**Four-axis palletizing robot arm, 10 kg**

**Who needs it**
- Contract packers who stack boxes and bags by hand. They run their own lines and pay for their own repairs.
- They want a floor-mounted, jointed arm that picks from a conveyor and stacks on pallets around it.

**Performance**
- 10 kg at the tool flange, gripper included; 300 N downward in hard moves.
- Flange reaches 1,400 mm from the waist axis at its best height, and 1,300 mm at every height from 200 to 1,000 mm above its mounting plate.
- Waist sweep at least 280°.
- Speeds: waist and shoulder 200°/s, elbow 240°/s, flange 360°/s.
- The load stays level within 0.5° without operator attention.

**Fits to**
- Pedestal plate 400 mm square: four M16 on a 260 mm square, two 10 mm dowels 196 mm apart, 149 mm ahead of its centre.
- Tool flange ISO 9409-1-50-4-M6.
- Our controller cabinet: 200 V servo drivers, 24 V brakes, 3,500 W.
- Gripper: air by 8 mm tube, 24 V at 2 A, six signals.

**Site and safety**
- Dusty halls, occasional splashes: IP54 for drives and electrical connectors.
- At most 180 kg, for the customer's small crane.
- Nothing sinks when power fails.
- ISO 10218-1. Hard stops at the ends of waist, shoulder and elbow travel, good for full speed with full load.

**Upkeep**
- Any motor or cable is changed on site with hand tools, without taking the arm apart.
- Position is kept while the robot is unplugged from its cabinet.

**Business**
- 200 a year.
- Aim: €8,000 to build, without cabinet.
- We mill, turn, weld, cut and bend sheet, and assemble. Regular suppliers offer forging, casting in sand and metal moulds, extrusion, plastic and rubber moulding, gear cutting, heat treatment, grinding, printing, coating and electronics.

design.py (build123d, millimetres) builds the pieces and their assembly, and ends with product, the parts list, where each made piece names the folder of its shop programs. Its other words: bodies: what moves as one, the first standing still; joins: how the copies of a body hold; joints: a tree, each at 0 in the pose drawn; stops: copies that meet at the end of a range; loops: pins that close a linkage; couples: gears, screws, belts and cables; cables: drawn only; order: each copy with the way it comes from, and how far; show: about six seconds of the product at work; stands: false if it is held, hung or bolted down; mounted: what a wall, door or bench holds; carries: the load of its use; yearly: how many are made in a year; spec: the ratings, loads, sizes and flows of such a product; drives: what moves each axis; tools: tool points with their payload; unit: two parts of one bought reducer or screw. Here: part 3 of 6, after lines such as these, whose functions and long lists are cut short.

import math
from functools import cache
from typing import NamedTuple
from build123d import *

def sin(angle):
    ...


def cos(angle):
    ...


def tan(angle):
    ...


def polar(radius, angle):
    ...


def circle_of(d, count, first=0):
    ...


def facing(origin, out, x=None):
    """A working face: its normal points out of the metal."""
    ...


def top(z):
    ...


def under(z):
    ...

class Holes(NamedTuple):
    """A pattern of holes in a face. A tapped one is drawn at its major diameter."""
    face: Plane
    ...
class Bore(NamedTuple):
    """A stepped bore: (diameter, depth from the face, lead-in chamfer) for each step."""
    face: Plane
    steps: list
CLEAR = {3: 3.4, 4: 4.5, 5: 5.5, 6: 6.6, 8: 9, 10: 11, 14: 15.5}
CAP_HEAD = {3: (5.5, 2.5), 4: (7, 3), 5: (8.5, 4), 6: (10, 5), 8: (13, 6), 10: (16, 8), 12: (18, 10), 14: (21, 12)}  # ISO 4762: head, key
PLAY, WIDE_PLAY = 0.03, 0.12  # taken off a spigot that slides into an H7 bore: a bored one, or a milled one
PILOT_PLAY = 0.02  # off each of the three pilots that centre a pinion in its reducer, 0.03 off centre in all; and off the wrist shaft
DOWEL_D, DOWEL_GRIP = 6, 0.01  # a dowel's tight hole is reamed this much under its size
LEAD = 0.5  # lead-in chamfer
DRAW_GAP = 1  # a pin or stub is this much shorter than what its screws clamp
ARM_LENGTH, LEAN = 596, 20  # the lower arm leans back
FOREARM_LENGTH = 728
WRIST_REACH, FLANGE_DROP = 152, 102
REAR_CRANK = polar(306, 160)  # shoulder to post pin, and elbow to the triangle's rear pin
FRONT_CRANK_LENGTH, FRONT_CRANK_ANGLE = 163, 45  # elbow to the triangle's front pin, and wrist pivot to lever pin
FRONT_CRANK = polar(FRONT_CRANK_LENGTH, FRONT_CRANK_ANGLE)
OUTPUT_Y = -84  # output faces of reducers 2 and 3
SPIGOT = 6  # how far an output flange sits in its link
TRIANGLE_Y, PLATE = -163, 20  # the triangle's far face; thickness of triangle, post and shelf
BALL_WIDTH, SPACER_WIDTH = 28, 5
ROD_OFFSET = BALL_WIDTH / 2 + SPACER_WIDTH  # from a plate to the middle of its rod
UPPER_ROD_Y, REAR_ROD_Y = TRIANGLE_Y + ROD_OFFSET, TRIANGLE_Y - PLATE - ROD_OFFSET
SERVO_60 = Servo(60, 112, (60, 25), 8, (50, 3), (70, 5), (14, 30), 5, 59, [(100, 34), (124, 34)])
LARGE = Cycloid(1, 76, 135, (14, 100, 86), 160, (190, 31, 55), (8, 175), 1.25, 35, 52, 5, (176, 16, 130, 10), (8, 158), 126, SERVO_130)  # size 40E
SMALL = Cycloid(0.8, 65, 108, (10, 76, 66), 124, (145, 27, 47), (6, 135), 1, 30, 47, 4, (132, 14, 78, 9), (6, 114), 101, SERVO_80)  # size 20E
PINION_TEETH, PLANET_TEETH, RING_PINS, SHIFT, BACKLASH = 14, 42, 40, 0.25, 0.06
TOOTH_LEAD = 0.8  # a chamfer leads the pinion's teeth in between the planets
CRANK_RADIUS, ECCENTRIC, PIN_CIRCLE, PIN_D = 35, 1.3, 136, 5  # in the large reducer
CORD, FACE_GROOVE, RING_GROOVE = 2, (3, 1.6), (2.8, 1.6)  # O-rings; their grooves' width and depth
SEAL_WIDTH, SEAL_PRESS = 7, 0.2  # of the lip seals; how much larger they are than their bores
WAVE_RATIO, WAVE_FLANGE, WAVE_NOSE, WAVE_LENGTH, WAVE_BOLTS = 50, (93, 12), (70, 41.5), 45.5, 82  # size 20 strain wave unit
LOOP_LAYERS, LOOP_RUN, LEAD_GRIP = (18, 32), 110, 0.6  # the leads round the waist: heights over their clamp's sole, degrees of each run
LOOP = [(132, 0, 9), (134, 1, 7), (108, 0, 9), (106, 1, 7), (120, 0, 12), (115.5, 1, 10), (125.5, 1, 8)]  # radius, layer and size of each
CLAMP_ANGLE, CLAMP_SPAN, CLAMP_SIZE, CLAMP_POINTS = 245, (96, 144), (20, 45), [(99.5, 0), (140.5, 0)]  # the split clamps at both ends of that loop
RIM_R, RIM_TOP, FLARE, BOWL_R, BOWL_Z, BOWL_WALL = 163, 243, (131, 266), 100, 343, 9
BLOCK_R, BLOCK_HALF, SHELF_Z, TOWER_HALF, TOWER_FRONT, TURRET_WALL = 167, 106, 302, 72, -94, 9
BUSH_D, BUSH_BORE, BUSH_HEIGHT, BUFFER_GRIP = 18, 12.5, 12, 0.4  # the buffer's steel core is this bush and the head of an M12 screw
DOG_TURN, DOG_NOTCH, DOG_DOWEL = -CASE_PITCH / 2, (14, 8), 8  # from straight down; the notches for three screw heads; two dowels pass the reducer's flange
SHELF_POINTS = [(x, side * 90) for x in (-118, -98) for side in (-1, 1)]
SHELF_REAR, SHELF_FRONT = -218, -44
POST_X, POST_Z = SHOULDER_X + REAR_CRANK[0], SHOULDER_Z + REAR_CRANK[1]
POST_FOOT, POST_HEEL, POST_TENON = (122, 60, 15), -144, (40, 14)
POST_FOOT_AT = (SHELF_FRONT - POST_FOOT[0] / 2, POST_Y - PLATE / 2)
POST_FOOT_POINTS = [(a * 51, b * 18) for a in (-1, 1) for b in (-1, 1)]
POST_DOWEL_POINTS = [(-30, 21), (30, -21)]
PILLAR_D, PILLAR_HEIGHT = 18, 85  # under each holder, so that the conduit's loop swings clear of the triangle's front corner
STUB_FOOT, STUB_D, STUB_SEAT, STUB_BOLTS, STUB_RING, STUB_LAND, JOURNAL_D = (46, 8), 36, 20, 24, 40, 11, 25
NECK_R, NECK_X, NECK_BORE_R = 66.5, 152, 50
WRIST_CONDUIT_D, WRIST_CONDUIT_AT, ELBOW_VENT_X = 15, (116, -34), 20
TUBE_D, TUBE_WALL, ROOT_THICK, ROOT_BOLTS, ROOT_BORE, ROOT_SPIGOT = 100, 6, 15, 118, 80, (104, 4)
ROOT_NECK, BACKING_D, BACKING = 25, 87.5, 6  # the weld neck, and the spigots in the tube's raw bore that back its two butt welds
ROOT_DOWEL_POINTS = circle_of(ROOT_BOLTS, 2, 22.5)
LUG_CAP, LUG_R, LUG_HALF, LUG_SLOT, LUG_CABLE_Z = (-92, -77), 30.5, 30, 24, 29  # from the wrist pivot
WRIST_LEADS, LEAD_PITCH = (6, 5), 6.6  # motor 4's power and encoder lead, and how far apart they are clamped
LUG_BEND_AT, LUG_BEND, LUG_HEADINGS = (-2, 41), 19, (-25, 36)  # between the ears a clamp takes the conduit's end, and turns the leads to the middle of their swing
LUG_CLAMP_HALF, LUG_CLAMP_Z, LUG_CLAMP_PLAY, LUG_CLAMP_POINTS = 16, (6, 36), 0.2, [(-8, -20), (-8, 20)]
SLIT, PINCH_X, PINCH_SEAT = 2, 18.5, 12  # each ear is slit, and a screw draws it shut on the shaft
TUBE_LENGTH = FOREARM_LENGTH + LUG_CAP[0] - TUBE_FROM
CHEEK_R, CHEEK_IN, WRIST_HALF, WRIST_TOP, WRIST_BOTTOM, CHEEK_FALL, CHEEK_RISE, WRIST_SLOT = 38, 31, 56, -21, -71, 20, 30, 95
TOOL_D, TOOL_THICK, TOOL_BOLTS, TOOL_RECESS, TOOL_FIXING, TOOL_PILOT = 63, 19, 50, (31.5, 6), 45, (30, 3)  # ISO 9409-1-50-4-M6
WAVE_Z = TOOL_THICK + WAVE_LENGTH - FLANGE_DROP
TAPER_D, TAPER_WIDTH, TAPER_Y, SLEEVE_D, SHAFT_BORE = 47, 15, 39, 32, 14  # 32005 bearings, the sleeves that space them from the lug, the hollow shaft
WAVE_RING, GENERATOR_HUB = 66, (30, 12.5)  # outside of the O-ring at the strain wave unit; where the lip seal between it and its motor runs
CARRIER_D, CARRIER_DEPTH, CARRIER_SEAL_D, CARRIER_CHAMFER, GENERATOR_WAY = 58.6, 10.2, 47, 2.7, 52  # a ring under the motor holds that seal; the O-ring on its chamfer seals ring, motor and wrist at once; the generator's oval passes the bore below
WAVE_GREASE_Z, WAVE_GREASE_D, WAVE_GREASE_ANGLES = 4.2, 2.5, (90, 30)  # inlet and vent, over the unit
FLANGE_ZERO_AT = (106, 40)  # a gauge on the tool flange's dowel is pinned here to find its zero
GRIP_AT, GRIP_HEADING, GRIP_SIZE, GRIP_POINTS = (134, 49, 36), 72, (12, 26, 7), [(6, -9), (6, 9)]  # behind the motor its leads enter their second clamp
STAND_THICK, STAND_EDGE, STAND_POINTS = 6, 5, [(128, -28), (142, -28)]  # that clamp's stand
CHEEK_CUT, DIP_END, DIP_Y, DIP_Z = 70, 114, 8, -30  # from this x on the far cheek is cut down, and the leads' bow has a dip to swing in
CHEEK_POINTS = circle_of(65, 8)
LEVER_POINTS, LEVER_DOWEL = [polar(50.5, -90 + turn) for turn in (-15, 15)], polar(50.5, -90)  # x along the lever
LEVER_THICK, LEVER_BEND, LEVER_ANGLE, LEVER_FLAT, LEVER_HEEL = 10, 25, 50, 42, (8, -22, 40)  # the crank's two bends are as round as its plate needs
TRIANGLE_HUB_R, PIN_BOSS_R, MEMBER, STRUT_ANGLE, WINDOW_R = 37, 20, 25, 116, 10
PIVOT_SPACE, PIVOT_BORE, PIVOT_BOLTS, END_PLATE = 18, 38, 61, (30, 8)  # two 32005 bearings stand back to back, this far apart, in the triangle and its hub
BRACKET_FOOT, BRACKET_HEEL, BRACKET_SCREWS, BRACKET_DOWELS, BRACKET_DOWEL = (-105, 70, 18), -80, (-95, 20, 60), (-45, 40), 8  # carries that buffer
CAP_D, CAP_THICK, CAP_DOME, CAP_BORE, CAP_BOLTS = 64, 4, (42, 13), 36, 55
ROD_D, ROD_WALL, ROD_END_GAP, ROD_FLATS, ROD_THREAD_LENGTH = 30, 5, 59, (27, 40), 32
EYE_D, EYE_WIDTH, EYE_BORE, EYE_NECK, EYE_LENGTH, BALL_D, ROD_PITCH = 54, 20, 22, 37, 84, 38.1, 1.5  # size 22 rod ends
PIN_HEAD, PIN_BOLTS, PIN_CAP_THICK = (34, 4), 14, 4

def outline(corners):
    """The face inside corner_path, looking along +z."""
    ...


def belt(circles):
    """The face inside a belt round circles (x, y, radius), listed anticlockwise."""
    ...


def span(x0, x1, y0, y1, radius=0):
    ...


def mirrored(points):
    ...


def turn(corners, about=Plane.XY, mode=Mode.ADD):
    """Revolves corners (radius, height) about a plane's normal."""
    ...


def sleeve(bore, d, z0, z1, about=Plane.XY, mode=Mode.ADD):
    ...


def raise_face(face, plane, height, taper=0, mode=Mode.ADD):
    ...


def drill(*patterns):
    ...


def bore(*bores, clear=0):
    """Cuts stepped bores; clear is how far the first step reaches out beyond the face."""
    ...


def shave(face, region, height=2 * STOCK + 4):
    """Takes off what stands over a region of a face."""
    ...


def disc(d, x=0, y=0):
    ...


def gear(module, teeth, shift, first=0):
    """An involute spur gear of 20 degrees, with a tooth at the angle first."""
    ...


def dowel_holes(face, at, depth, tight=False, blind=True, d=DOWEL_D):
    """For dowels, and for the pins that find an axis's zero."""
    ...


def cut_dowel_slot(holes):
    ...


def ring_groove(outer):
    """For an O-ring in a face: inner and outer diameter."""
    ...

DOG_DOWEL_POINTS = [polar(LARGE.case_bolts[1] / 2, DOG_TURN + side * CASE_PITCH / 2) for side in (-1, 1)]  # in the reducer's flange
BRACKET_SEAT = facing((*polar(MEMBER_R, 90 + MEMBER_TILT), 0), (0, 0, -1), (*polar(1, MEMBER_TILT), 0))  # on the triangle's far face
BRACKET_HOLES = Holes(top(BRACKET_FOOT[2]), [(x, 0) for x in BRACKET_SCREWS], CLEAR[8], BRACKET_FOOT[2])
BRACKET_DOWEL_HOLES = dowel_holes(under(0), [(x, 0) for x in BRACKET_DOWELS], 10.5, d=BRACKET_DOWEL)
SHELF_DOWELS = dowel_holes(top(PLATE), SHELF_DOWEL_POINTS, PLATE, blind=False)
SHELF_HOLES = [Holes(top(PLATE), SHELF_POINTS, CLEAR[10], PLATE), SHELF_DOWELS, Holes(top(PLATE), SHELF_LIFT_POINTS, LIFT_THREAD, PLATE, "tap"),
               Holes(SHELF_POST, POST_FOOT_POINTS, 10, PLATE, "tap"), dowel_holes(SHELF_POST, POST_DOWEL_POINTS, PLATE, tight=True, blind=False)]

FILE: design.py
def shelf_outline():
    """Reaches round the tower to both ledges, and out to the post."""
    near, heel = POST_FOOT_AT[1] - POST_FOOT[1] / 2, POST_FOOT_AT[0] - POST_FOOT[0] / 2
    inner, clear = TOWER_HALF + 3, BOWL_R + 22
    with BuildSketch() as shelf:
        add(outline([(SHELF_FRONT, near, 3), (heel - 4, near, 6), (heel - 4, near + 70, 60), (SHELF_REAR, -70, 40), (SHELF_REAR, BLOCK_HALF + 2, 40), (SHELF_FRONT, BLOCK_HALF + 2)]))
        Circle(clear, mode=Mode.SUBTRACT)
        add(span(-BLOCK_R - 4, 0, -inner, inner, 12), mode=Mode.SUBTRACT)
        add(span(SHELF_POINTS[-1][0] + 16, 0, 0, RIM_R), mode=Mode.SUBTRACT)
        fillet([v for v in shelf.vertices() if abs(math.hypot(v.X, v.Y) - clear) < 0.01], 4)
    return shelf.face()


def make_shelf():
    with BuildPart() as shelf:
        extrude(shelf_outline(), PLATE, (0, 0, 1))
        drill(*SHELF_HOLES)
        cut_dowel_slot(SHELF_DOWELS)
    return shelf.part


POST_SOLE = SHELF_Z + PLATE + POST_FOOT[2] - POST_Z  # from the post's pin
POST_TENON_X = POST_FOOT_AT[0] - POST_X
POST_FOOT_HOLES = Holes(top(POST_FOOT[2]), POST_FOOT_POINTS, CLEAR[10], POST_FOOT[2])
POST_FOOT_DOWELS = dowel_holes(top(POST_FOOT[2]), POST_DOWEL_POINTS, POST_FOOT[2], blind=False)


def pin_hole(point, z):
    return Holes(top(z), [point], EYE_BORE, z, "ream", sink=EYE_BORE + 2 * LEAD)

def post_outline():
    heel = Vector(POST_HEEL - POST_X, POST_SOLE)
    touch = polar(PIN_BOSS_R, math.degrees(math.atan2(heel.Y, heel.X) - math.acos(PIN_BOSS_R / heel.length)))
    tenon = [(POST_TENON_X + side * POST_TENON[0] / 2, POST_SOLE - drop) for side, drop in ((-1, 0), (-1, POST_TENON[1]), (1, POST_TENON[1]), (1, 0))]
    with BuildSketch() as post:
        with BuildLine():
            Polyline(touch, heel, *tenon, (PIN_BOSS_R, POST_SOLE), (PIN_BOSS_R, 0))
            ThreePointArc((PIN_BOSS_R, 0), (0, PIN_BOSS_R), touch)
        make_face()
    return post.face()


def make_post():
    with BuildPart() as post:
        extrude(post_outline(), PLATE, (0, 0, 1))
        drill(pin_hole((0, 0), PLATE))
    return post.part


def post_foot_outline():
    with BuildSketch() as foot:
        RectangleRounded(*POST_FOOT[:2], 3)
        Rectangle(POST_TENON[0] + 0.6, PLATE + 0.6, mode=Mode.SUBTRACT)
    return foot.face()


def make_post_foot():
    with BuildPart() as foot:
        extrude(post_foot_outline(), POST_FOOT[2])
        drill(POST_FOOT_HOLES, POST_FOOT_DOWELS)
    return foot.part


TRIANGLE_BORE = Bore(top(PLATE), [(TAPER_D, PLATE, LEAD)])
TRIANGLE_HOLES = [pin_hole(FRONT_CRANK, PLATE), pin_hole(REAR_CRANK, PLATE), Holes(top(PLATE), circle_of(CAP_BOLTS, 6, 30), 4, 11, "tap", True)]
TRIANGLE_HUB_TAPS = Holes(under(0), circle_of(PIVOT_BOLTS, 6), 5, 15, "tap", True)
TRIANGLE_BRACKET_TAPS = Holes(BRACKET_SEAT, BRACKET_HOLES.at, 8, 14.5, "tap", True)
TRIANGLE_BRACKET_DOWELS = dowel_holes(BRACKET_SEAT, BRACKET_DOWEL_HOLES.at, 10, tight=True, d=BRACKET_DOWEL)


def triangle_outline():
    shape = belt([(0, 0, TRIANGLE_HUB_R), (*FRONT_CRANK, PIN_BOSS_R), (*REAR_CRANK, PIN_BOSS_R)])
    with BuildSketch() as windows:
        add(shape)
        for side in shape.edges().filter_by(GeomType.LINE):
            with Locations(Location(side @ 0.5, math.degrees(math.atan2((side % 0.5).Y, (side % 0.5).X)))):
                Rectangle(2 * side.length, 2 * MEMBER, mode=Mode.SUBTRACT)
        Rectangle(ARM_LENGTH, MEMBER, rotation=STRUT_ANGLE, mode=Mode.SUBTRACT)
        Circle(TRIANGLE_HUB_R, mode=Mode.SUBTRACT)
        fillet(windows.vertices(), WINDOW_R)
    with BuildSketch() as triangle:
        add(shape)
        add(windows.sketch, mode=Mode.SUBTRACT)
    return triangle.face()


def make_triangle():
    with BuildPart() as triangle:
        extrude(triangle_outline(), PLATE, (0, 0, 1))
        bore(TRIANGLE_BORE)
        drill(*TRIANGLE_HOLES, TRIANGLE_HUB_TAPS, TRIANGLE_BRACKET_TAPS, TRIANGLE_BRACKET_DOWELS)
    return triangle.part


LEVER_RISE = -(UPPER_ROD_Y + ROD_OFFSET) - WRIST_HALF - LEVER_THICK  # how far it is cranked out
LEVER_MID_R = LEVER_BEND + LEVER_THICK / 2
LEVER_SLOPE = (LEVER_RISE - 2 * LEVER_MID_R * (1 - cos(LEVER_ANGLE))) / sin(LEVER_ANGLE)
LEVER_TIP = LEVER_FLAT + 2 * LEVER_MID_R * sin(LEVER_ANGLE) + LEVER_SLOPE * cos(LEVER_ANGLE)  # where it is level again
LEVER_HOLES = [Holes(top(LEVER_THICK), CHEEK_POINTS + LEVER_POINTS, CLEAR[4], LEVER_THICK), Holes(top(LEVER_THICK), [LEVER_DOWEL], 8, LEVER_THICK, "ream"),
               Holes(top(LEVER_RISE + LEVER_THICK), [(FRONT_CRANK_LENGTH, 0)], EYE_BORE, LEVER_THICK, "ream", sink=EYE_BORE + 2 * LEAD)]


def lever_outline():
    """Seen along the pivot."""
    return belt([(0, 0, CHEEK_R), LEVER_HEEL, (FRONT_CRANK_LENGTH, 0, PIN_BOSS_R)])


def lever_stations():
    """Where the two bends begin and end: x and z of the plate's middle, and the y of its edges."""
    run, lift = LEVER_MID_R * sin(LEVER_ANGLE), LEVER_MID_R * (1 - cos(LEVER_ANGLE))
    sides = sorted(lever_outline().edges().filter_by(GeomType.LINE).sort_by(SortBy.LENGTH)[-2:], key=lambda edge: edge.center().Y)
    places = [(LEVER_FLAT, 0), (LEVER_FLAT + run, lift), (LEVER_TIP - run, LEVER_RISE - lift), (LEVER_TIP, LEVER_RISE)]
    return [(x, z + LEVER_THICK / 2, *[(side @ 0).Y + (x - (side @ 0).X) * (side % 0).Y / (side % 0).X for side in sides]) for x, z in places]


def make_wrist_lever():
    def across(x, z, low, high, angle):
        return Plane((x, 0, z), (0, 1, 0), (cos(angle), 0, sin(angle))) * span(low, high, -LEVER_THICK / 2, LEVER_THICK / 2)

    def bend(start, end, way):
        shares = [k / 4 for k in range(5)]
        return [across(start[0] + way * LEVER_MID_R * sin(LEVER_ANGLE * f), start[1] + way * LEVER_MID_R * (1 - cos(LEVER_ANGLE * f)),
                       *[a + (b - a) * f for a, b in zip(start[2:], end[2:])], LEVER_ANGLE * f) for f in shares]

    stations, far = lever_stations(), 2 * FRONT_CRANK_LENGTH
    lower, upper = bend(stations[0], stations[1], 1), bend(stations[3], stations[2], -1)
    with BuildPart() as lever:
        raise_face((lever_outline() & span(-far, LEVER_FLAT, -far, far)).face(), top(0), LEVER_THICK)
        loft(lower)
        loft([lower[-1], upper[-1]], ruled=True)
        loft(upper)
        raise_face((lever_outline() & span(LEVER_TIP, far, -far, far)).face(), top(LEVER_RISE), LEVER_THICK)
        drill(*LEVER_HOLES)
    return lever.part


# ================================================================ forearm and wrist
ROOT_WELD = ROOT_THICK + ROOT_NECK
ROOT_PROFILE = [(ROOT_BORE / 2, -ROOT_SPIGOT[1], -LEAD), (ROOT_SPIGOT[0] / 2 - WIDE_PLAY / 2, -ROOT_SPIGOT[1], -LEAD), (ROOT_SPIGOT[0] / 2 - WIDE_PLAY / 2, 0), (NECK_R, 0, -LEAD), (NECK_R, ROOT_THICK, -LEAD),
                (TUBE_D / 2, ROOT_THICK, -1.5), (TUBE_D / 2, ROOT_WELD), (BACKING_D / 2, ROOT_WELD), (BACKING_D / 2, ROOT_WELD + BACKING, -1), (ROOT_BORE / 2, ROOT_WELD + BACKING, -LEAD)]
ROOT_HOLES = Holes(top(ROOT_THICK), circle_of(ROOT_BOLTS, 8), CLEAR[8], ROOT_THICK)
ROOT_DOWELS = dowel_holes(under(0), [(x, -y) for x, y in ROOT_DOWEL_POINTS], 9)


def make_root_flange():
    with BuildPart() as flange:
        turn(ROOT_PROFILE)
        drill(ROOT_HOLES, ROOT_DOWELS)
        cut_dowel_slot(ROOT_DOWELS)
    return flange.part


def make_forearm_tube():
    with BuildPart() as tube:
        sleeve(TUBE_D - 2 * TUBE_WALL, TUBE_D, 0, TUBE_LENGTH)
    return tube.part


LUG_FOOT = LUG_CAP[0] - BACKING
LUG_PROFILE = [(0, LUG_CAP[0]), (ROOT_BORE / 2, LUG_CAP[0]), (ROOT_BORE / 2, LUG_FOOT, -LEAD), (BACKING_D / 2, LUG_FOOT, -1), (BACKING_D / 2, LUG_CAP[0]), (TUBE_D / 2, LUG_CAP[0]), (TUBE_D / 2, LUG_CAP[1]), (0, LUG_CAP[1])]
LUG_CABLE_HOLE = Holes(facing((LUG_CAP[1] + LUG_SLOT / 2, 0, LUG_CABLE_Z), (1, 0, 0)), [(0, 0)], WRIST_CONDUIT_D + 2, LUG_CAP[1] - LUG_CAP[0] + LUG_SLOT / 2)
LUG_BORE = Bore(Plane.ZX.offset(LUG_HALF), [(JOURNAL_D, 2 * LUG_HALF, LEAD)])
PINCH_POINTS = [(PINCH_X, side * (LUG_HALF + LUG_SLOT / 2) / 2) for side in (-1, 1)]
LUG_PINCH_HOLES = Holes(top(LUG_R), PINCH_POINTS, CLEAR[6], LUG_R, head=(11, LUG_R - PINCH_SEAT))
LUG_PINCH_TAPS = Holes(top(-SLIT / 2), PINCH_POINTS, 6, 14, "tap", True)
LUG_CLAMP_TAPS = Holes(top(LUG_R), LUG_CLAMP_POINTS, 4, 12, "tap", True)


def lug_side():
    """An ear, round about the pivot."""
    with BuildSketch() as ear:
        Circle(LUG_R)
        add(span(LUG_CAP[1], 0, -LUG_R, LUG_R))
    return ear.face()


def lug_slot():
    """Between the ears; the wrist conduit runs in it."""
    return outline([(LUG_CAP[1], -LUG_SLOT / 2, LUG_SLOT / 2 - 1), (3 * LUG_R, -LUG_SLOT / 2), (3 * LUG_R, LUG_SLOT / 2), (LUG_CAP[1], LUG_SLOT / 2, LUG_SLOT / 2 - 1)])


def make_forearm_lug():
    with BuildPart() as lug:
        extrude(Plane.XZ * lug_side(), LUG_HALF, both=True)
        extrude(lug_slot(), LUG_R, both=True, mode=Mode.SUBTRACT)
        turn(LUG_PROFILE, Plane.YZ)
        bore(LUG_BORE, Bore(Plane.XZ.offset(LUG_HALF), [(JOURNAL_D, 2, LEAD)]))
        extrude(span(0, 2 * LUG_R, -LUG_HALF, LUG_HALF), SLIT / 2, both=True, mode=Mode.SUBTRACT)
        drill(LUG_CABLE_HOLE, LUG_PINCH_HOLES, LUG_PINCH_TAPS, LUG_CLAMP_TAPS)
    return lug.part


NEAR_CHEEK = facing((0, -WRIST_HALF, 0), (0, -1, 0), (cos(FRONT_CRANK_ANGLE), 0, sin(FRONT_CRANK_ANGLE)))  # x along the lever
FAR_CHEEK = facing((0, WRIST_HALF, 0), (0, 1, 0))
WRIST_PIVOT_BORE = Bore(NEAR_CHEEK, [(TAPER_D, 2 * WRIST_HALF, 1)])
WRIST_WAVE_BORE = Bore(facing((WRIST_REACH, 0, WRIST_BOTTOM), (0, 0, -1)), [(WAVE_FLANGE[0], WAVE_Z - WRIST_BOTTOM, 1)])
WRIST_MOTOR_BORE = Bore(facing((WRIST_REACH, 0, WRIST_TOP), (0, 0, 1)), [(CARRIER_D, CARRIER_DEPTH, 0), (GENERATOR_WAY, WRIST_TOP - WAVE_Z, 0)])
WRIST_MOTOR_TAPS = Holes(WRIST_MOTOR_BORE.face, circle_of(SERVO_60.bolts[0], 4, 45), 5, 11, "tap", True)
WRIST_WAVE_TAPS = Holes(facing((WRIST_REACH, 0, WAVE_Z), (0, 0, -1)), circle_of(WAVE_BOLTS, 6), 5, 10.5, "tap", True)
WRIST_NEAR_HOLES = [Holes(NEAR_CHEEK, CHEEK_POINTS + LEVER_POINTS, 4, 12, "tap", True), Holes(NEAR_CHEEK, [LEVER_DOWEL], 8 - DOWEL_GRIP, 10, "ream", True)]
WRIST_FAR_TAPS = Holes(FAR_CHEEK, CHEEK_POINTS, 4, 12, "tap", True)
WRIST_STAND_TAPS = Holes(FAR_CHEEK, [(x, -z) for x, z in STAND_POINTS], 4, 10, "tap", True)
WRIST_ZERO = dowel_holes(under(WRIST_BOTTOM), [(FLANGE_ZERO_AT[0], -FLANGE_ZERO_AT[1])], 10)
WRIST_GREASE_FACES = [facing((WRIST_REACH + WRIST_HALF * cos(angle), WRIST_HALF * sin(angle), WAVE_Z + WAVE_GREASE_Z), (*polar(1, angle), 0), (0, 0, 1)) for angle in WAVE_GREASE_ANGLES]
WRIST_GREASE_TAPS = [Holes(face, [(0, 0)], 6, 8, "tap", True) for face in WRIST_GREASE_FACES]
WRIST_GREASE_WAYS = [Holes(face, [(0, 0)], WAVE_GREASE_D, WRIST_HALF - GENERATOR_WAY / 2 + 1) for face in WRIST_GREASE_FACES]
WRIST_GROOVES = [(WRIST_WAVE_TAPS.face, *ring_groove(WAVE_RING))]


def wrist_side():
    nose, turned = WRIST_REACH + WRIST_HALF, 180 + CHEEK_FALL - CHEEK_RISE
    fall = ((CHEEK_R - WRIST_TOP * cos(CHEEK_FALL)) / sin(CHEEK_FALL), WRIST_TOP, 80)
    rise = ((-WRIST_BOTTOM * cos(CHEEK_RISE) - CHEEK_R) / sin(CHEEK_RISE), WRIST_BOTTOM, 80)
    eye = [(*polar(CHEEK_R / cos(turned / 4), 90 - CHEEK_FALL + k * turned / 4), CHEEK_R) for k in (1, 3)]
    return outline([(nose + 1, WRIST_BOTTOM), (nose + 1, WRIST_TOP), fall, *eye, rise])


def wrist_plan():
    nose = WRIST_REACH + WRIST_HALF
    return outline([(-CHEEK_R - 1, -WRIST_HALF), (nose, -WRIST_HALF, WRIST_HALF), (nose, WRIST_HALF, WRIST_HALF), (-CHEEK_R - 1, WRIST_HALF)])


def wrist_slot():
    return span(-CHEEK_R - 25, WRIST_SLOT, -CHEEK_IN, CHEEK_IN, 11)


def wrist_dip():
    return outline([(CHEEK_CUT, DIP_Y), (DIP_END, DIP_Y, 10), (DIP_END, 2 * WRIST_HALF), (CHEEK_CUT, 2 * WRIST_HALF)])


def make_wrist_body():
    with BuildPart() as wrist:
        extrude(Plane.XZ * wrist_side(), WRIST_HALF + 1, both=True)
        raise_face(wrist_plan(), top(WRIST_BOTTOM - 1), 2 * CHEEK_R - WRIST_BOTTOM, mode=Mode.INTERSECT)
        raise_face(wrist_slot(), top(WRIST_BOTTOM), CHEEK_R - WRIST_BOTTOM, mode=Mode.SUBTRACT)
        shave(top(WRIST_TOP), span(0, 2 * WRIST_REACH, -CHEEK_IN, CHEEK_IN), CHEEK_R - WRIST_TOP)
        shave(top(WRIST_TOP), span(CHEEK_CUT, 2 * WRIST_REACH, 0, WRIST_HALF), CHEEK_R - WRIST_TOP)
        shave(top(DIP_Z), wrist_dip(), WRIST_TOP - DIP_Z)
        bore(WRIST_PIVOT_BORE, Bore(FAR_CHEEK, [(TAPER_D, 2, 1)]), WRIST_WAVE_BORE, WRIST_MOTOR_BORE)
        for face, *groove in WRIST_GROOVES:
            sleeve(*groove, -FACE_GROOVE[1], 0, face, Mode.SUBTRACT)
        drill(WRIST_MOTOR_TAPS, WRIST_WAVE_TAPS, *WRIST_NEAR_HOLES, WRIST_FAR_TAPS, WRIST_STAND_TAPS, WRIST_ZERO, *WRIST_GREASE_TAPS, *WRIST_GREASE_WAYS)
    return wrist.part


# ================================================================ lead clamps, sintered in nylon; each shuts solid, and then squeezes its leads
CLAMP_SEAMS = (0, *LOOP_LAYERS, CLAMP_SIZE[1])


def make_harness_clamp(k=0):
    """One of three bars, which part on the middles of the two layers of leads; x runs out from the waist axis."""
    low, high = CLAMP_SEAMS[k:k + 2]
    with BuildPart() as bar:
        raise_face(span(*CLAMP_SPAN, -CLAMP_SIZE[0] / 2, CLAMP_SIZE[0] / 2, 2), top(low), high - low)
        for radius, layer, d in LOOP:
            with Locations((0, 0, LOOP_LAYERS[layer])):
                Torus(radius, (d - LEAD_GRIP) / 2, rotation=(0, 0, 180), mode=Mode.SUBTRACT)
        drill(Holes(top(high), CLAMP_POINTS, CLEAR[4], high - low))
    return bar.part


def make_harness_bar():
    return make_harness_clamp(1)


def make_harness_lid():
    return make_harness_clamp(2)


def on_lug_bend(heading, radius=LUG_BEND):
    """A place on the leads' way between the ears; z runs along them."""
    return facing((LUG_BEND_AT[0] + radius * sin(heading), 0, LUG_BEND_AT[1] - radius * cos(heading)), (cos(heading), 0, sin(heading)), (0, 1, 0))


LUG_MOUTH, LUG_EXIT = map(on_lug_bend, LUG_HEADINGS)  # where they leave their conduit, and the clamp
LUG_KNEE = on_lug_bend(sum(LUG_HEADINGS) / 2, LUG_BEND / cos((LUG_HEADINGS[1] - LUG_HEADINGS[0]) / 2)).origin
LEAD_OFFSETS = (-LEAD_PITCH / 2, LEAD_PITCH / 2)
BRIDGE_HOLES = Holes(top(LUG_CLAMP_Z[1]), LUG_CLAMP_POINTS, CLEAR[4], LUG_CLAMP_Z[1] - LUG_R, sink=9)


def make_lug_clamp(bridge):
    """The saddle sits on the wrist shaft; the bridge is screwed down on both ears. They part along the leads' middle."""
    (sole, crown), half, exit_at = LUG_CLAMP_Z, LUG_CLAMP_HALF, LUG_EXIT.origin
    front = [(half, exit_at.Z - (half - exit_at.X) / tan(LUG_HEADINGS[1])), (exit_at.X - (crown - exit_at.Z) * tan(LUG_HEADINGS[1]), crown)]
    side = outline([(-half, sole), (half, sole), *front, (-half, crown)])
    before, after = LUG_MOUTH.offset(-half).origin, LUG_EXIT.offset(half).origin
    with BuildPart() as clamp:
        extrude(Plane.XZ * side, LUG_SLOT / 2 - LUG_CLAMP_PLAY, both=True)
        below = outline([(before.X, 0), (after.X, 0), (after.X, after.Z), (LUG_KNEE.X, LUG_KNEE.Z, LUG_BEND), (before.X, before.Z)])
        extrude(Plane.XZ * below, LUG_HALF, both=True, mode=Mode.SUBTRACT if bridge else Mode.INTERSECT)
        if bridge:
            extrude(Plane.XZ * (side & span(-half, half, LUG_R, crown)).face(), LUG_HALF - 1, both=True)
            drill(BRIDGE_HOLES)
        else:
            sleeve(0, JOURNAL_D - PILOT_PLAY, -LUG_HALF, LUG_HALF, Plane.XZ, Mode.SUBTRACT)
        with BuildLine() as path:
            FilletPolyline(before, LUG_KNEE, after, radius=LUG_BEND)
        for d, y in zip(WRIST_LEADS, LEAD_OFFSETS):
            sweep(LUG_MOUTH.offset(-half) * disc(d - LEAD_GRIP, y), path.line, mode=Mode.SUBTRACT)
        sleeve(0, WRIST_CONDUIT_D - LEAD_GRIP, -half, 0, LUG_MOUTH, Mode.SUBTRACT)
    return clamp.part


def make_lead_saddle():
    return make_lug_clamp(False)


def make_lead_bridge():
    return make_lug_clamp(True)


GRIP = facing(GRIP_AT, (0, 1, 0), (cos(GRIP_HEADING), 0, sin(GRIP_HEADING)))  # the seam of the wrist's clamp; x runs along the leads
GRIP_BACK = WRIST_HALF + STAND_THICK - GRIP_AT[1]
GRIP_HOLES = Holes(GRIP.offset(GRIP_BACK), GRIP_POINTS, CLEAR[3], GRIP_BACK + GRIP_SIZE[2])
STAND_HOLES = Holes(FAR_CHEEK.offset(STAND_THICK), WRIST_STAND_TAPS.at, CLEAR[4], STAND_THICK)


def make_wrist_clamp(stand):
    """The stand is screwed to the wrist's far side; the lid shuts on it from the motor's."""
    length, width, lid = GRIP_SIZE
    with BuildPart() as clamp:
        raise_face(span(0, length, -width / 2, width / 2, 4), GRIP, GRIP_BACK if stand else -lid)
        if stand:
            (rear, z), (front, _) = STAND_POINTS
            head = [GRIP.from_local_coords((length / 2, side * (width / 2 - 1), 0)) for side in (1, -1)]
            leg = [(rear - STAND_EDGE, z - STAND_EDGE, STAND_EDGE), (front + STAND_EDGE, z - STAND_EDGE, STAND_EDGE), *[(point.X, point.Z) for point in head]]
            raise_face(outline(leg), Plane.XZ.offset(-WRIST_HALF), -STAND_THICK)
            drill(STAND_HOLES)
        for d, y in zip(WRIST_LEADS, LEAD_OFFSETS):
            r = (d - LEAD_GRIP) / 2
            turn([(0, 0), (r + LEAD, 0), (r, 2), (r, length), (0, length)], Plane(GRIP.from_local_coords((0, -y, 0)), GRIP.z_dir, GRIP.x_dir), Mode.SUBTRACT)
        drill(GRIP_HOLES)
    return clamp.part


def make_lead_stand():
    return make_wrist_clamp(True)


def make_lead_lid():
    return make_wrist_clamp(False)


# ================================================================ turned pieces
SHAFT_END = TAPER_Y + TAPER_WIDTH - 0.5
SHAFT_HALF = [(SHAFT_BORE / 2, SHAFT_END), (JOURNAL_D / 2 - PILOT_PLAY / 2, SHAFT_END, -1)]
SHAFT_PROFILE = SHAFT_HALF + mirrored(SHAFT_HALF)
SLEEVE_LENGTH, SLEEVE_LEAD = TAPER_Y - LUG_HALF, (1.5, 4)  # its taper opens the seal's lip, as DIN 3760 asks
SLEEVE_PROFILE = [(JOURNAL_D / 2, 0), (SLEEVE_D / 2 - SLEEVE_LEAD[0], 0), (SLEEVE_D / 2, SLEEVE_LEAD[1]), (SLEEVE_D / 2, SLEEVE_LENGTH), (JOURNAL_D / 2, SLEEVE_LENGTH)]
BUSH_PROFILE = [(BUSH_BORE / 2, 0), (BUSH_D / 2, 0), (BUSH_D / 2, BUSH_HEIGHT, -LEAD), (BUSH_BORE / 2, BUSH_HEIGHT)]


def make_wrist_shaft():
    with BuildPart() as shaft:  # plain, so that it passes the seals without touching them
        turn(SHAFT_PROFILE)
    return shaft.part


def make_seal_sleeve():
    with BuildPart() as ring:  # between an ear and its bearing
        turn(SLEEVE_PROFILE)
    return ring.part


CARRIER_R, CARRIER_SHOULDER = CARRIER_D / 2 - PILOT_PLAY / 2, SEAL_WIDTH - CARRIER_DEPTH  # heights count from the motor's face
CARRIER_PROFILE = [(CARRIER_SEAL_D / 2, -CARRIER_DEPTH), (CARRIER_R, -CARRIER_DEPTH, -LEAD), (CARRIER_R, -PLAY, -CARRIER_CHAMFER), (SERVO_60.pilot[0] / 2, -PLAY, -LEAD),
                   (SERVO_60.pilot[0] / 2, CARRIER_SHOULDER), (CARRIER_SEAL_D / 2, CARRIER_SHOULDER, -LEAD)]


def make_seal_carrier():
    with BuildPart() as ring:  # lifts out with the flange motor and its wave generator
        turn(CARRIER_PROFILE)
    return ring.part


def make_buffer_bush():
    with BuildPart() as bush:
        turn(BUSH_PROFILE)
    return bush.part


PILLAR_PROFILE = [(0, 0), (PILLAR_D / 2, 0, -LEAD), (PILLAR_D / 2, PILLAR_HEIGHT, -LEAD), (0, PILLAR_HEIGHT)]
PILLAR_TAPS = [Holes(end, [(0, 0)], 5, 12, "tap", True) for end in (under(0), top(PILLAR_HEIGHT))]  # for its stud, and for the holder's screw
PILLAR_CROSS_HOLE = Holes(facing((PILLAR_D / 2, 0, PILLAR_HEIGHT / 2), (1, 0, 0)), [(0, 0)], 5, PILLAR_D)  # for the bar that tightens it


def make_holder_pillar():
    with BuildPart() as pillar:
        turn(PILLAR_PROFILE)
        drill(*PILLAR_TAPS, PILLAR_CROSS_HOLE)
    return pillar.part


PRELOAD_THICK = WRIST_HALF - TAPER_Y - TAPER_WIDTH
PRELOAD_PROFILE = [(20, 0), (TAPER_D / 2 - 0.1, 0), (TAPER_D / 2 - 0.1, PRELOAD_THICK), (20, PRELOAD_THICK)]
WRIST_CAP_PROFILE = [(0, 0), (20, 0), (20, -PRELOAD_THICK), (TAPER_D / 2 - 0.1, -PRELOAD_THICK, -LEAD), (TAPER_D / 2 - 0.1, 0), (CHEEK_R, 0), (CHEEK_R, CAP_THICK + 1, -1), (0, CAP_THICK + 1)]
WRIST_CAP_HOLES = Holes(top(CAP_THICK + 1), CHEEK_POINTS, CLEAR[4], CAP_THICK + 1)


def make_preload_ring():
    with BuildPart() as ring:  # ground to suit, it sets the wrist bearings
        turn(PRELOAD_PROFILE)
    return ring.part


def make_wrist_cap():
    with BuildPart() as cap:
        turn(WRIST_CAP_PROFILE)
        drill(WRIST_CAP_HOLES)
    return cap.part


TOOL_PROFILE = [(0, TOOL_RECESS[1]), (TOOL_RECESS[0] / 2, TOOL_RECESS[1]), (TOOL_RECESS[0] / 2, 0, -LEAD), (TOOL_D / 2, 0, -LEAD), (TOOL_D / 2, TOOL_THICK, -LEAD),
                (TOOL_PILOT[0] / 2 - PLAY / 2, TOOL_THICK), (TOOL_PILOT[0] / 2 - PLAY / 2, TOOL_THICK + TOOL_PILOT[1], -LEAD), (0, TOOL_THICK + TOOL_PILOT[1])]
TOOL_HOLES = [Holes(under(0), circle_of(TOOL_FIXING, 8, 22.5), CLEAR[5], TOOL_THICK, head=(9, 6)), Holes(under(0), circle_of(TOOL_BOLTS, 4, 45), 6, 11, "tap", True), Holes(under(0), [(TOOL_BOLTS / 2, 0)], 6, 8, "ream", True)]


def make_tool_flange():
    with BuildPart() as flange:  # ISO 9409-1-50-4-M6
        turn(TOOL_PROFILE)
        drill(*TOOL_HOLES)
    return flange.part


PIVOT_SEATS = (PLATE - TAPER_WIDTH, PLATE - TAPER_WIDTH - PIVOT_SPACE)  # where the backs of the two cups lie, from the triangle's far face
HUB_END = PIVOT_SEATS[1] - TAPER_WIDTH - SEAL_WIDTH - 0.5
HUB_PROFILE = [(PIVOT_BORE / 2, PIVOT_SEATS[0]), (TAPER_D / 2 - PLAY / 2, PIVOT_SEATS[0], -LEAD), (TAPER_D / 2 - PLAY / 2, 0), (TRIANGLE_HUB_R, 0, -LEAD), (TRIANGLE_HUB_R, HUB_END, -LEAD),
               (TAPER_D / 2, HUB_END, -1), (TAPER_D / 2, PIVOT_SEATS[1]), (PIVOT_BORE / 2, PIVOT_SEATS[1])]
HUB_HOLES = Holes(under(HUB_END), TRIANGLE_HUB_TAPS.at, CLEAR[5], -HUB_END, head=(9.5, 9))
CONE_SPACER_PROFILE = [(JOURNAL_D / 2 + 0.05, 0), (END_PLATE[0] / 2, 0), (END_PLATE[0] / 2, PIVOT_SPACE), (JOURNAL_D / 2 + 0.05, PIVOT_SPACE)]


def make_triangle_hub():
    with BuildPart() as hub:
        turn(HUB_PROFILE)
        drill(HUB_HOLES)
    return hub.part


def make_cone_spacer():
    with BuildPart() as ring:  # ground to suit, it sets the triangle's bearings
        turn(CONE_SPACER_PROFILE)
    return ring.part


STUB_TIP = OUTPUT_Y + SPIGOT - TRIANGLE_Y + PLATE - STUB_SEAT  # the triangle's near face, from the stub's foot
STUB_SHOULDER, STUB_LENGTH = STUB_TIP - 2 * TAPER_WIDTH - PIVOT_SPACE, STUB_TIP - DRAW_GAP
STUB_PROFILE = [(0, 0), (STUB_FOOT[0] / 2 - WIDE_PLAY / 2, 0, -LEAD), (STUB_FOOT[0] / 2 - WIDE_PLAY / 2, STUB_FOOT[1]), (STUB_D / 2, STUB_FOOT[1] + 5), (STUB_D / 2, STUB_SHOULDER - STUB_LAND, -1),
                (SLEEVE_D / 2, STUB_SHOULDER - STUB_LAND), (SLEEVE_D / 2, STUB_SHOULDER - SLEEVE_LEAD[1]), (SLEEVE_D / 2 - SLEEVE_LEAD[0], STUB_SHOULDER),
                (JOURNAL_D / 2, STUB_SHOULDER), (JOURNAL_D / 2, STUB_LENGTH, -LEAD), (0, STUB_LENGTH)]
STUB_HOLES = [Holes(under(0), circle_of(STUB_BOLTS, 4, 45), 6, 15, "tap", True), Holes(top(STUB_LENGTH), [(0, 0)], 6, 14, "tap", True)]
END_PLATE_PROFILE = [(0, 0), (END_PLATE[0] / 2, 0), (END_PLATE[0] / 2, END_PLATE[1], -LEAD), (0, END_PLATE[1])]
END_PLATE_HOLE = Holes(top(END_PLATE[1]), [(0, 0)], CLEAR[6], END_PLATE[1], sink=13.5)


def make_stub():
    with BuildPart() as stub:
        turn(STUB_PROFILE)
        drill(*STUB_HOLES)
    return stub.part


def make_end_plate():
    with BuildPart() as plate:  # draws the inner rings of the triangle's bearings together
        turn(END_PLATE_PROFILE)
        drill(END_PLATE_HOLE)
    return plate.part


CAP_PROFILE = [(0, CAP_DOME[1] - 3), (CAP_BORE / 2, CAP_DOME[1] - 3), (CAP_BORE / 2, 0, -LEAD), (CAP_D / 2, 0), (CAP_D / 2, CAP_THICK, -LEAD), (CAP_DOME[0] / 2, CAP_THICK), (CAP_DOME[0] / 2, CAP_DOME[1], -1), (0, CAP_DOME[1])]
CAP_HOLES = Holes(top(CAP_THICK), circle_of(CAP_BOLTS, 6, 30), CLEAR[4], CAP_THICK)


def make_triangle_cap():
    with BuildPart() as cap:
        turn(CAP_PROFILE)
        drill(CAP_HOLES)
    return cap.part


def pin_length(plate):
    return BALL_WIDTH + SPACER_WIDTH + plate - DRAW_GAP


def pin_profile(plate):
    r = EYE_BORE / 2 - PLAY / 2
    return [(0, -PIN_HEAD[1]), (PIN_HEAD[0] / 2, -PIN_HEAD[1], -LEAD), (PIN_HEAD[0] / 2, -1), (BALL_D / 3, 0), (r, 0), (r, pin_length(plate), -LEAD), (0, pin_length(plate))]


def pin_taps(plate):
    return Holes(top(pin_length(plate)), circle_of(PIN_BOLTS, 4, 15), 4, 10, "tap", True)


def make_rod_pin(plate=PLATE):
    with BuildPart() as pin:
        turn(pin_profile(plate))
        drill(pin_taps(plate))
    return pin.part


def make_lever_pin():
    return make_rod_pin(LEVER_THICK)


SPACER_PROFILE = [(EYE_BORE / 2 + 0.1, 0), (15, 0), (15, 2), (13, SPACER_WIDTH), (EYE_BORE / 2 + 0.1, SPACER_WIDTH)]
PIN_CAP_PROFILE = [(0, 0), (PIN_BOSS_R, 0), (PIN_BOSS_R, PIN_CAP_THICK, -LEAD), (0, PIN_CAP_THICK)]
PIN_CAP_HOLES = Holes(top(PIN_CAP_THICK), circle_of(PIN_BOLTS, 4, 15), CLEAR[4], PIN_CAP_THICK)


def make_spacer():
    with BuildPart() as spacer:
        turn(SPACER_PROFILE)
    return spacer.part


def make_pin_cap():
    with BuildPart() as cap:
        turn(PIN_CAP_PROFILE)
        drill(PIN_CAP_HOLES)
    return cap.part

def rod_profile(centres):
    half, r = centres / 2 - ROD_END_GAP, ROD_D / 2
    end = [(r, half, -1), (EYE_BORE / 2, half), (EYE_BORE / 2, half - ROD_THREAD_LENGTH), (r - ROD_WALL, half - ROD_THREAD_LENGTH)]
    return end + mirrored(end)


def make_rod(centres):
    """M22 x 1.5 in both ends, left-handed at -z, and spanner flats."""
    half = centres / 2 - ROD_END_GAP
    with BuildPart() as rod:
        turn(rod_profile(centres))
        for side in (-1, 1):
            for end in (-1, 1):
                shave(facing((0, side * ROD_FLATS[0] / 2, 0), (0, side, 0)), span(-ROD_D, ROD_D, end * (half - ROD_FLATS[1]), end * (half + 1)))
    return rod.part


def make_rear_rod():
    return make_rod(ARM_LENGTH)


def make_upper_rod():
    return make_rod(FOREARM_LENGTH)


def adapter_profile(drive):
    """With the groove for its O-ring, and the bore for the lip seal on the grease side."""
    d, _, spigot_d, spigot = drive.adapter
    low, r, (pilot_d, pilot) = drive.adapter_z - spigot, spigot_d / 2 - PILOT_PLAY / 2, drive.servo.pilot
    floor, groove = drive.motor_z - pilot - 1, low + 3
    return [(drive.seal_d / 2, low, -1), (r, low, -1), (r, groove), (spigot_d / 2 - RING_GROOVE[1], groove), (spigot_d / 2 - RING_GROOVE[1], groove + RING_GROOVE[0]), (r, groove + RING_GROOVE[0]), (r, drive.adapter_z),
            (d / 2, drive.adapter_z, -LEAD), (d / 2, drive.motor_z, -1), (pilot_d / 2, drive.motor_z, -LEAD), (pilot_d / 2, floor), (drive.hub_d / 2 + 2, floor),
            (drive.hub_d / 2 + 2, low + SEAL_WIDTH + 1), (drive.seal_d / 2, low + SEAL_WIDTH + 1)]


def adapter_holes(drive):
    (thread, circle), (motor_circle, motor_thread), face = drive.adapter_bolts, drive.servo.bolts, top(drive.motor_z)
    return [Holes(face, circle_of(circle, 4), CLEAR[thread], drive.adapter[1], head=(CAP_HEAD[thread][0] + 1, thread + 0.5)), Holes(face, circle_of(motor_circle, 4, 45), motor_thread, drive.adapter[1], "tap")]


def make_adapter(drive):
    with BuildPart() as adapter:
        turn(adapter_profile(drive))
        sleeve(*ring_groove(drive.servo.ring), drive.motor_z - FACE_GROOVE[1], drive.motor_z, mode=Mode.SUBTRACT)
        drill(*adapter_holes(drive))
    return adapter.part


def make_large_adapter():
    return make_adapter(LARGE)


def make_small_adapter():
    return make_adapter(SMALL)


def pinion_sizes(drive):
    """Heights of the teeth, the hub, the motor shaft's end and the keyway's end; the keyway's reach from the axis."""
    shaft_d, shaft = drive.servo.shaft
    floor, mouth = drive.motor_z - shaft, drive.motor_z - drive.servo.pilot[1] - 3
    return (drive.pinion_screw + 2, round(18 * drive.length / LARGE.length)), (floor - 6, mouth), floor, max(mouth - 30, floor + 5), shaft_d / 2 + 2.8


def pinion_profile(drive):
    teeth, hub, floor, keyway, reach = pinion_sizes(drive)
    tip_r, neck_r, hole_r, bore_r = drive.module * (PINION_TEETH / 2 + 1 + SHIFT), drive.module * 5.8, CLEAR[drive.pinion_screw] / 2, drive.servo.shaft[0] / 2
    return [(hole_r, teeth[0]), (tip_r, teeth[0], -TOOTH_LEAD), (tip_r, teeth[1]), (neck_r, teeth[1]), (neck_r, hub[0] - 3), (neck_r + 3, hub[0]), (drive.hub_d / 2, hub[0], -1.5), (drive.hub_d / 2, hub[1], -LEAD), (bore_r, hub[1], -LEAD),
            (bore_r, keyway), (reach + 0.2, keyway), (reach + 0.2, keyway - 3), (bore_r, keyway - 3), (bore_r, floor), (hole_r, floor)]


def make_pinion(drive):
    teeth, hub, _, keyway, reach = pinion_sizes(drive)
    with BuildPart() as pinion:
        turn(pinion_profile(drive))
        raise_face(disc(drive.hub_d), top(teeth[0]), teeth[1] - teeth[0], mode=Mode.SUBTRACT)
        raise_face(gear(drive.module, PINION_TEETH, SHIFT).cut(disc(CLEAR[drive.pinion_screw])), top(teeth[0]), teeth[1] - teeth[0])
        tip_r = pinion_profile(drive)[1][0]
        turn([(tip_r - TOOTH_LEAD, teeth[0]), (tip_r + 1, teeth[0]), (tip_r + 1, teeth[0] + TOOTH_LEAD + 1)], mode=Mode.SUBTRACT)
        raise_face(span(0, reach, -drive.servo.key / 2, drive.servo.key / 2), top(keyway), hub[1] - keyway, mode=Mode.SUBTRACT)
    return pinion.part


def make_large_pinion():
    return make_pinion(LARGE)


def make_small_pinion():
    return make_pinion(SMALL)


# ================================================================ bought: cycloidal reducers
def inner(drive, corners):
    """Corners (radius, height) of the large reducer's inner parts, at this reducer's size."""
    return [(r * drive.size, level(drive, z), *rest) for r, z, *rest in corners]


def level(drive, z):
    return z * drive.length / LARGE.length


MAIN_BEARING_R, MAIN_BEARING_Z, MAIN_BEARING_WIDTH, DISC_Z, DISC_THICK = (60, 74), (17, 54), 12, (30, 42), 11
CRANK_JOURNAL_D, CRANK_CAM_D, PILLAR, PLANET_Z = 20, 28, (56, 20, 41), (8, 17)


def make_reducer_case(drive):
    (flange_d, low, high), r, ring = drive.flange, drive.pilot_d / 2 - PILOT_PLAY / 2, PIN_CIRCLE / 2 + 0.6
    end, groove = drive.length - 2, high + 7
    with BuildPart() as case:
        turn([(r, SPIGOT + 1, -LEAD), (r, low), (flange_d / 2, low, -LEAD), (flange_d / 2, high, -LEAD), (r, high), (r, groove), (drive.pilot_d / 2 - RING_GROOVE[1], groove), (drive.pilot_d / 2 - RING_GROOVE[1], groove + RING_GROOVE[0]),
              (r, groove + RING_GROOVE[0]), (r, end, -1), (MAIN_BEARING_R[1] * drive.size, end),
              *inner(drive, [(MAIN_BEARING_R[1], MAIN_BEARING_Z[1]), (ring, MAIN_BEARING_Z[1]), (ring, DISC_Z[0] - 1), (MAIN_BEARING_R[1], DISC_Z[0] - 1)]), (MAIN_BEARING_R[1] * drive.size, SPIGOT + 1)])
        with BuildSketch(top(level(drive, DISC_Z[0] - 1))):
            with PolarLocations(PIN_CIRCLE / 2 * drive.size, RING_PINS):
                Circle(PIN_D / 2 * drive.size)
        extrude(amount=level(drive, MAIN_BEARING_Z[1] - DISC_Z[0] + 1))
        drill(case_holes(drive))
        if drive is LARGE:  # ordered with two pin holes
            drill(dowel_holes(under(low), DOG_DOWEL_POINTS, high - low, blind=False, d=DOG_DOWEL))
    return case.part


def case_holes(drive):
    return Holes(under(drive.flange[1]), drive.case_points, CLEAR[drive.case_bolts[0]], drive.flange[2] - drive.flange[1])


def carrier_taps(drive):
    return Holes(under(0), drive.output_points, drive.output_bolts[0], round(level(drive, 24)), "tap")


def pillars(drive, grow=0):
    length, width, y = (v * drive.size for v in PILLAR)
    return [span(-length / 2 - grow, length / 2 + grow, side * y - width / 2 - grow, side * y + width / 2 + grow, width / 2 + grow) for side in (-1, 1)]


def make_reducer_carrier(drive):
    k, seat, floor, roof = drive.size, MAIN_BEARING_R[0], DISC_Z[0] - 1, MAIN_BEARING_Z[1]
    with BuildPart() as carrier:
        turn(inner(drive, [(12, 0), (LARGE.output_d / 2 - PLAY, 0, -LEAD), (LARGE.output_d / 2 - PLAY, MAIN_BEARING_Z[0]), (seat, MAIN_BEARING_Z[0]), (seat, floor), (12, floor)]))
        turn(inner(drive, [(12, roof), (seat, roof), (seat, roof + MAIN_BEARING_WIDTH), (seat + 4, roof + MAIN_BEARING_WIDTH), (seat + 4, LARGE.length), (22, LARGE.length), (22, roof + 7), (12, roof + 7)]))
        for pillar in pillars(drive):
            raise_face(pillar, top(level(drive, floor)), level(drive, roof - floor))
        for side in (-1, 1):
            at = facing((side * CRANK_RADIUS * k, 0, 0), (0, 0, 1))
            turn(inner(drive, [(0, 0), (28, 0), (28, PLANET_Z[1] + 1.2), (CRANK_JOURNAL_D / 2, PLANET_Z[1] + 1.2), (CRANK_JOURNAL_D / 2, roof + 14), (0, roof + 14)]), at, Mode.SUBTRACT)
        sleeve(0, 34 * k, 0, level(drive, PLANET_Z[1] + 1.2), mode=Mode.SUBTRACT)
        drill(carrier_taps(drive))
    return carrier.part


def make_crankshaft(drive):
    k = drive.size
    with BuildPart() as crank:
        raise_face(gear(drive.module, PLANET_TEETH, -SHIFT, 180 / PLANET_TEETH), top(level(drive, PLANET_Z[0])), level(drive, PLANET_Z[1] - PLANET_Z[0]))
        sleeve(0, CRANK_JOURNAL_D * k - 0.06, level(drive, PLANET_Z[1]), level(drive, MAIN_BEARING_Z[1] + 13.9))
        for z, side in zip(DISC_Z, (1, -1)):
            raise_face(disc(CRANK_CAM_D * k - 0.06, side * ECCENTRIC * k), top(level(drive, z - 0.45)), level(drive, DISC_THICK + 0.9))
    return crank.part


def make_cycloid_disc(drive):
    k, lobes = drive.size, RING_PINS - 1

    def flank(t):
        path = Vector(polar(PIN_CIRCLE / 2, t)) - Vector(polar(ECCENTRIC, RING_PINS * t))
        out = (Vector(polar(PIN_CIRCLE / 2, t)) - Vector(polar(ECCENTRIC * RING_PINS, RING_PINS * t))).normalized()
        return (path - out * (PIN_D / 2 + 0.12)) * k

    shares = (0, 0.03, 0.07, 0.13, 0.22, 0.35, 0.5, 0.65, 0.78, 0.87, 0.93, 0.97, 1)
    with BuildPart() as wheel:
        with BuildSketch():
            with BuildLine():
                for lobe in range(lobes):
                    Spline([flank(360 * (lobe + f) / lobes) for f in shares])
            make_face()
            add([disc(27 * k), *[disc(CRANK_CAM_D * k, side * CRANK_RADIUS * k) for side in (-1, 1)], *pillars(drive, (ECCENTRIC + 0.5) * k)], mode=Mode.SUBTRACT)
        extrude(amount=level(drive, DISC_THICK))
    return wheel.part


def make_ball_bearing(bore_d, d, width, outer):
    """One ring of a ball bearing; the inner one carries the balls."""
    middle, ball = (bore_d + d) / 4, min((d - bore_d) * 0.28, width * 0.7)
    with BuildPart() as ring:
        if outer:
            turn([(middle + 0.3 * ball, 0), (d / 2, 0, -0.3), (d / 2, width, -0.3), (middle + 0.3 * ball, width)])
            with Locations((0, 0, width / 2)):
                Torus(middle, ball / 2 + 0.02, mode=Mode.SUBTRACT)
        else:
            turn([(bore_d / 2, 0, -0.3), (middle - 0.3 * ball, 0), (middle - 0.3 * ball, width), (bore_d / 2, width, -0.3)])
            with Locations((0, 0, width / 2)):
                Torus(middle, ball / 2)
    return ring.part


def make_main_bearing(drive, outer):
    return make_ball_bearing(*(2 * r * drive.size for r in MAIN_BEARING_R), level(drive, MAIN_BEARING_WIDTH), outer)


def make_lip_seal(shaft_d, d, width=SEAL_WIDTH):
    """Its open side is +z; the lip is a little smaller than the shaft."""
    r, room = shaft_d / 2, (d - shaft_d) / 2
    section = [(0.93, 0), (1, 0.1), (1, 0.9), (0.93, 1), (0.76, 1), (0.72, 0.95), (0.72, 0.28), (0.3, 0.28), (0.25, 0.42), (0.36, 0.6), (0.36, 0.88), (0.23, 0.95), (-0.04, 0.72), (0.2, 0.28), (0.22, 0)]
    with BuildPart() as seal:
        turn([(r + a * room, b * width) for a, b in section])
    return seal.part


def make_o_ring(bore_d):
    with BuildPart() as ring:
        Torus((bore_d + CORD) / 2, CORD / 2)
    return ring.part


# ================================================================ bought: servo motors, with the shaft along -z and the plugs toward +x
def servo_inside(servo):
    """Radii of stator and rotor, their heights, the bearings (bore, diameter, width, heights), and the brake's heights."""
    bore_d, width = servo.shaft[0] + 3 - servo.shaft[0] % 2 * 2, round(servo.frame / 10 + 3)
    rear = servo.body - servo.frame / 4 - width - 4
    return servo.frame * 0.42, servo.frame * 0.25, (width + 10, rear - 8), (bore_d, 2 * bore_d + 2, width, (2, rear)), (rear + width + 3, servo.body - 3)


def servo_section(servo, notched):
    half, (circle, thread) = servo.frame / 2, servo.bolts
    with BuildSketch() as section:
        add(span(-half, half, -half, half, thread))
        if notched:  # the corners are open for the screws and the driver
            inside = circle / 2 * cos(45) - CAP_HEAD[thread][0] / 2 - 1
            add([Rot(0, 0, 90 * k) * span(inside, servo.frame, inside, servo.frame, thread) for k in range(4)], mode=Mode.SUBTRACT)
        for k in range(4 * bool(servo.fins and notched)):
            with Locations(Rot(0, 0, 90 * k) * Pos(half, 0)), GridLocations(0, 3.7, 1, servo.fins - 1):
                Rectangle(7, 1.9, mode=Mode.SUBTRACT)
    return section.face()


def socket_face(servo, which):
    z, reach = servo.sockets[which]
    return facing((reach, 0, z), (1, 0, 0))


def socket_boss(servo, which):
    """The socket for a plug: a threaded barrel on a square boss, or a small block on the 60 mm motor."""
    face, small = socket_face(servo, which), servo is SERVO_60
    raise_face(span(-9, 9, -9, 9, 2) if small else span(-20, 20, -19, 17, 3), face, servo.frame / 2 - 3.8 - face.origin.X if which == 0 else servo.cap[0] / 2 - 1 - face.origin.X)
    sleeve(0, *((SMALL_PLUG_THREADS[which], 0, 8) if small else (PLUG_THREADS[which], 0, 14)), face)


def motor_holes(servo):
    return Holes(top(servo.flange), circle_of(servo.bolts[0], 4, 45), CLEAR[servo.bolts[1]], servo.flange)
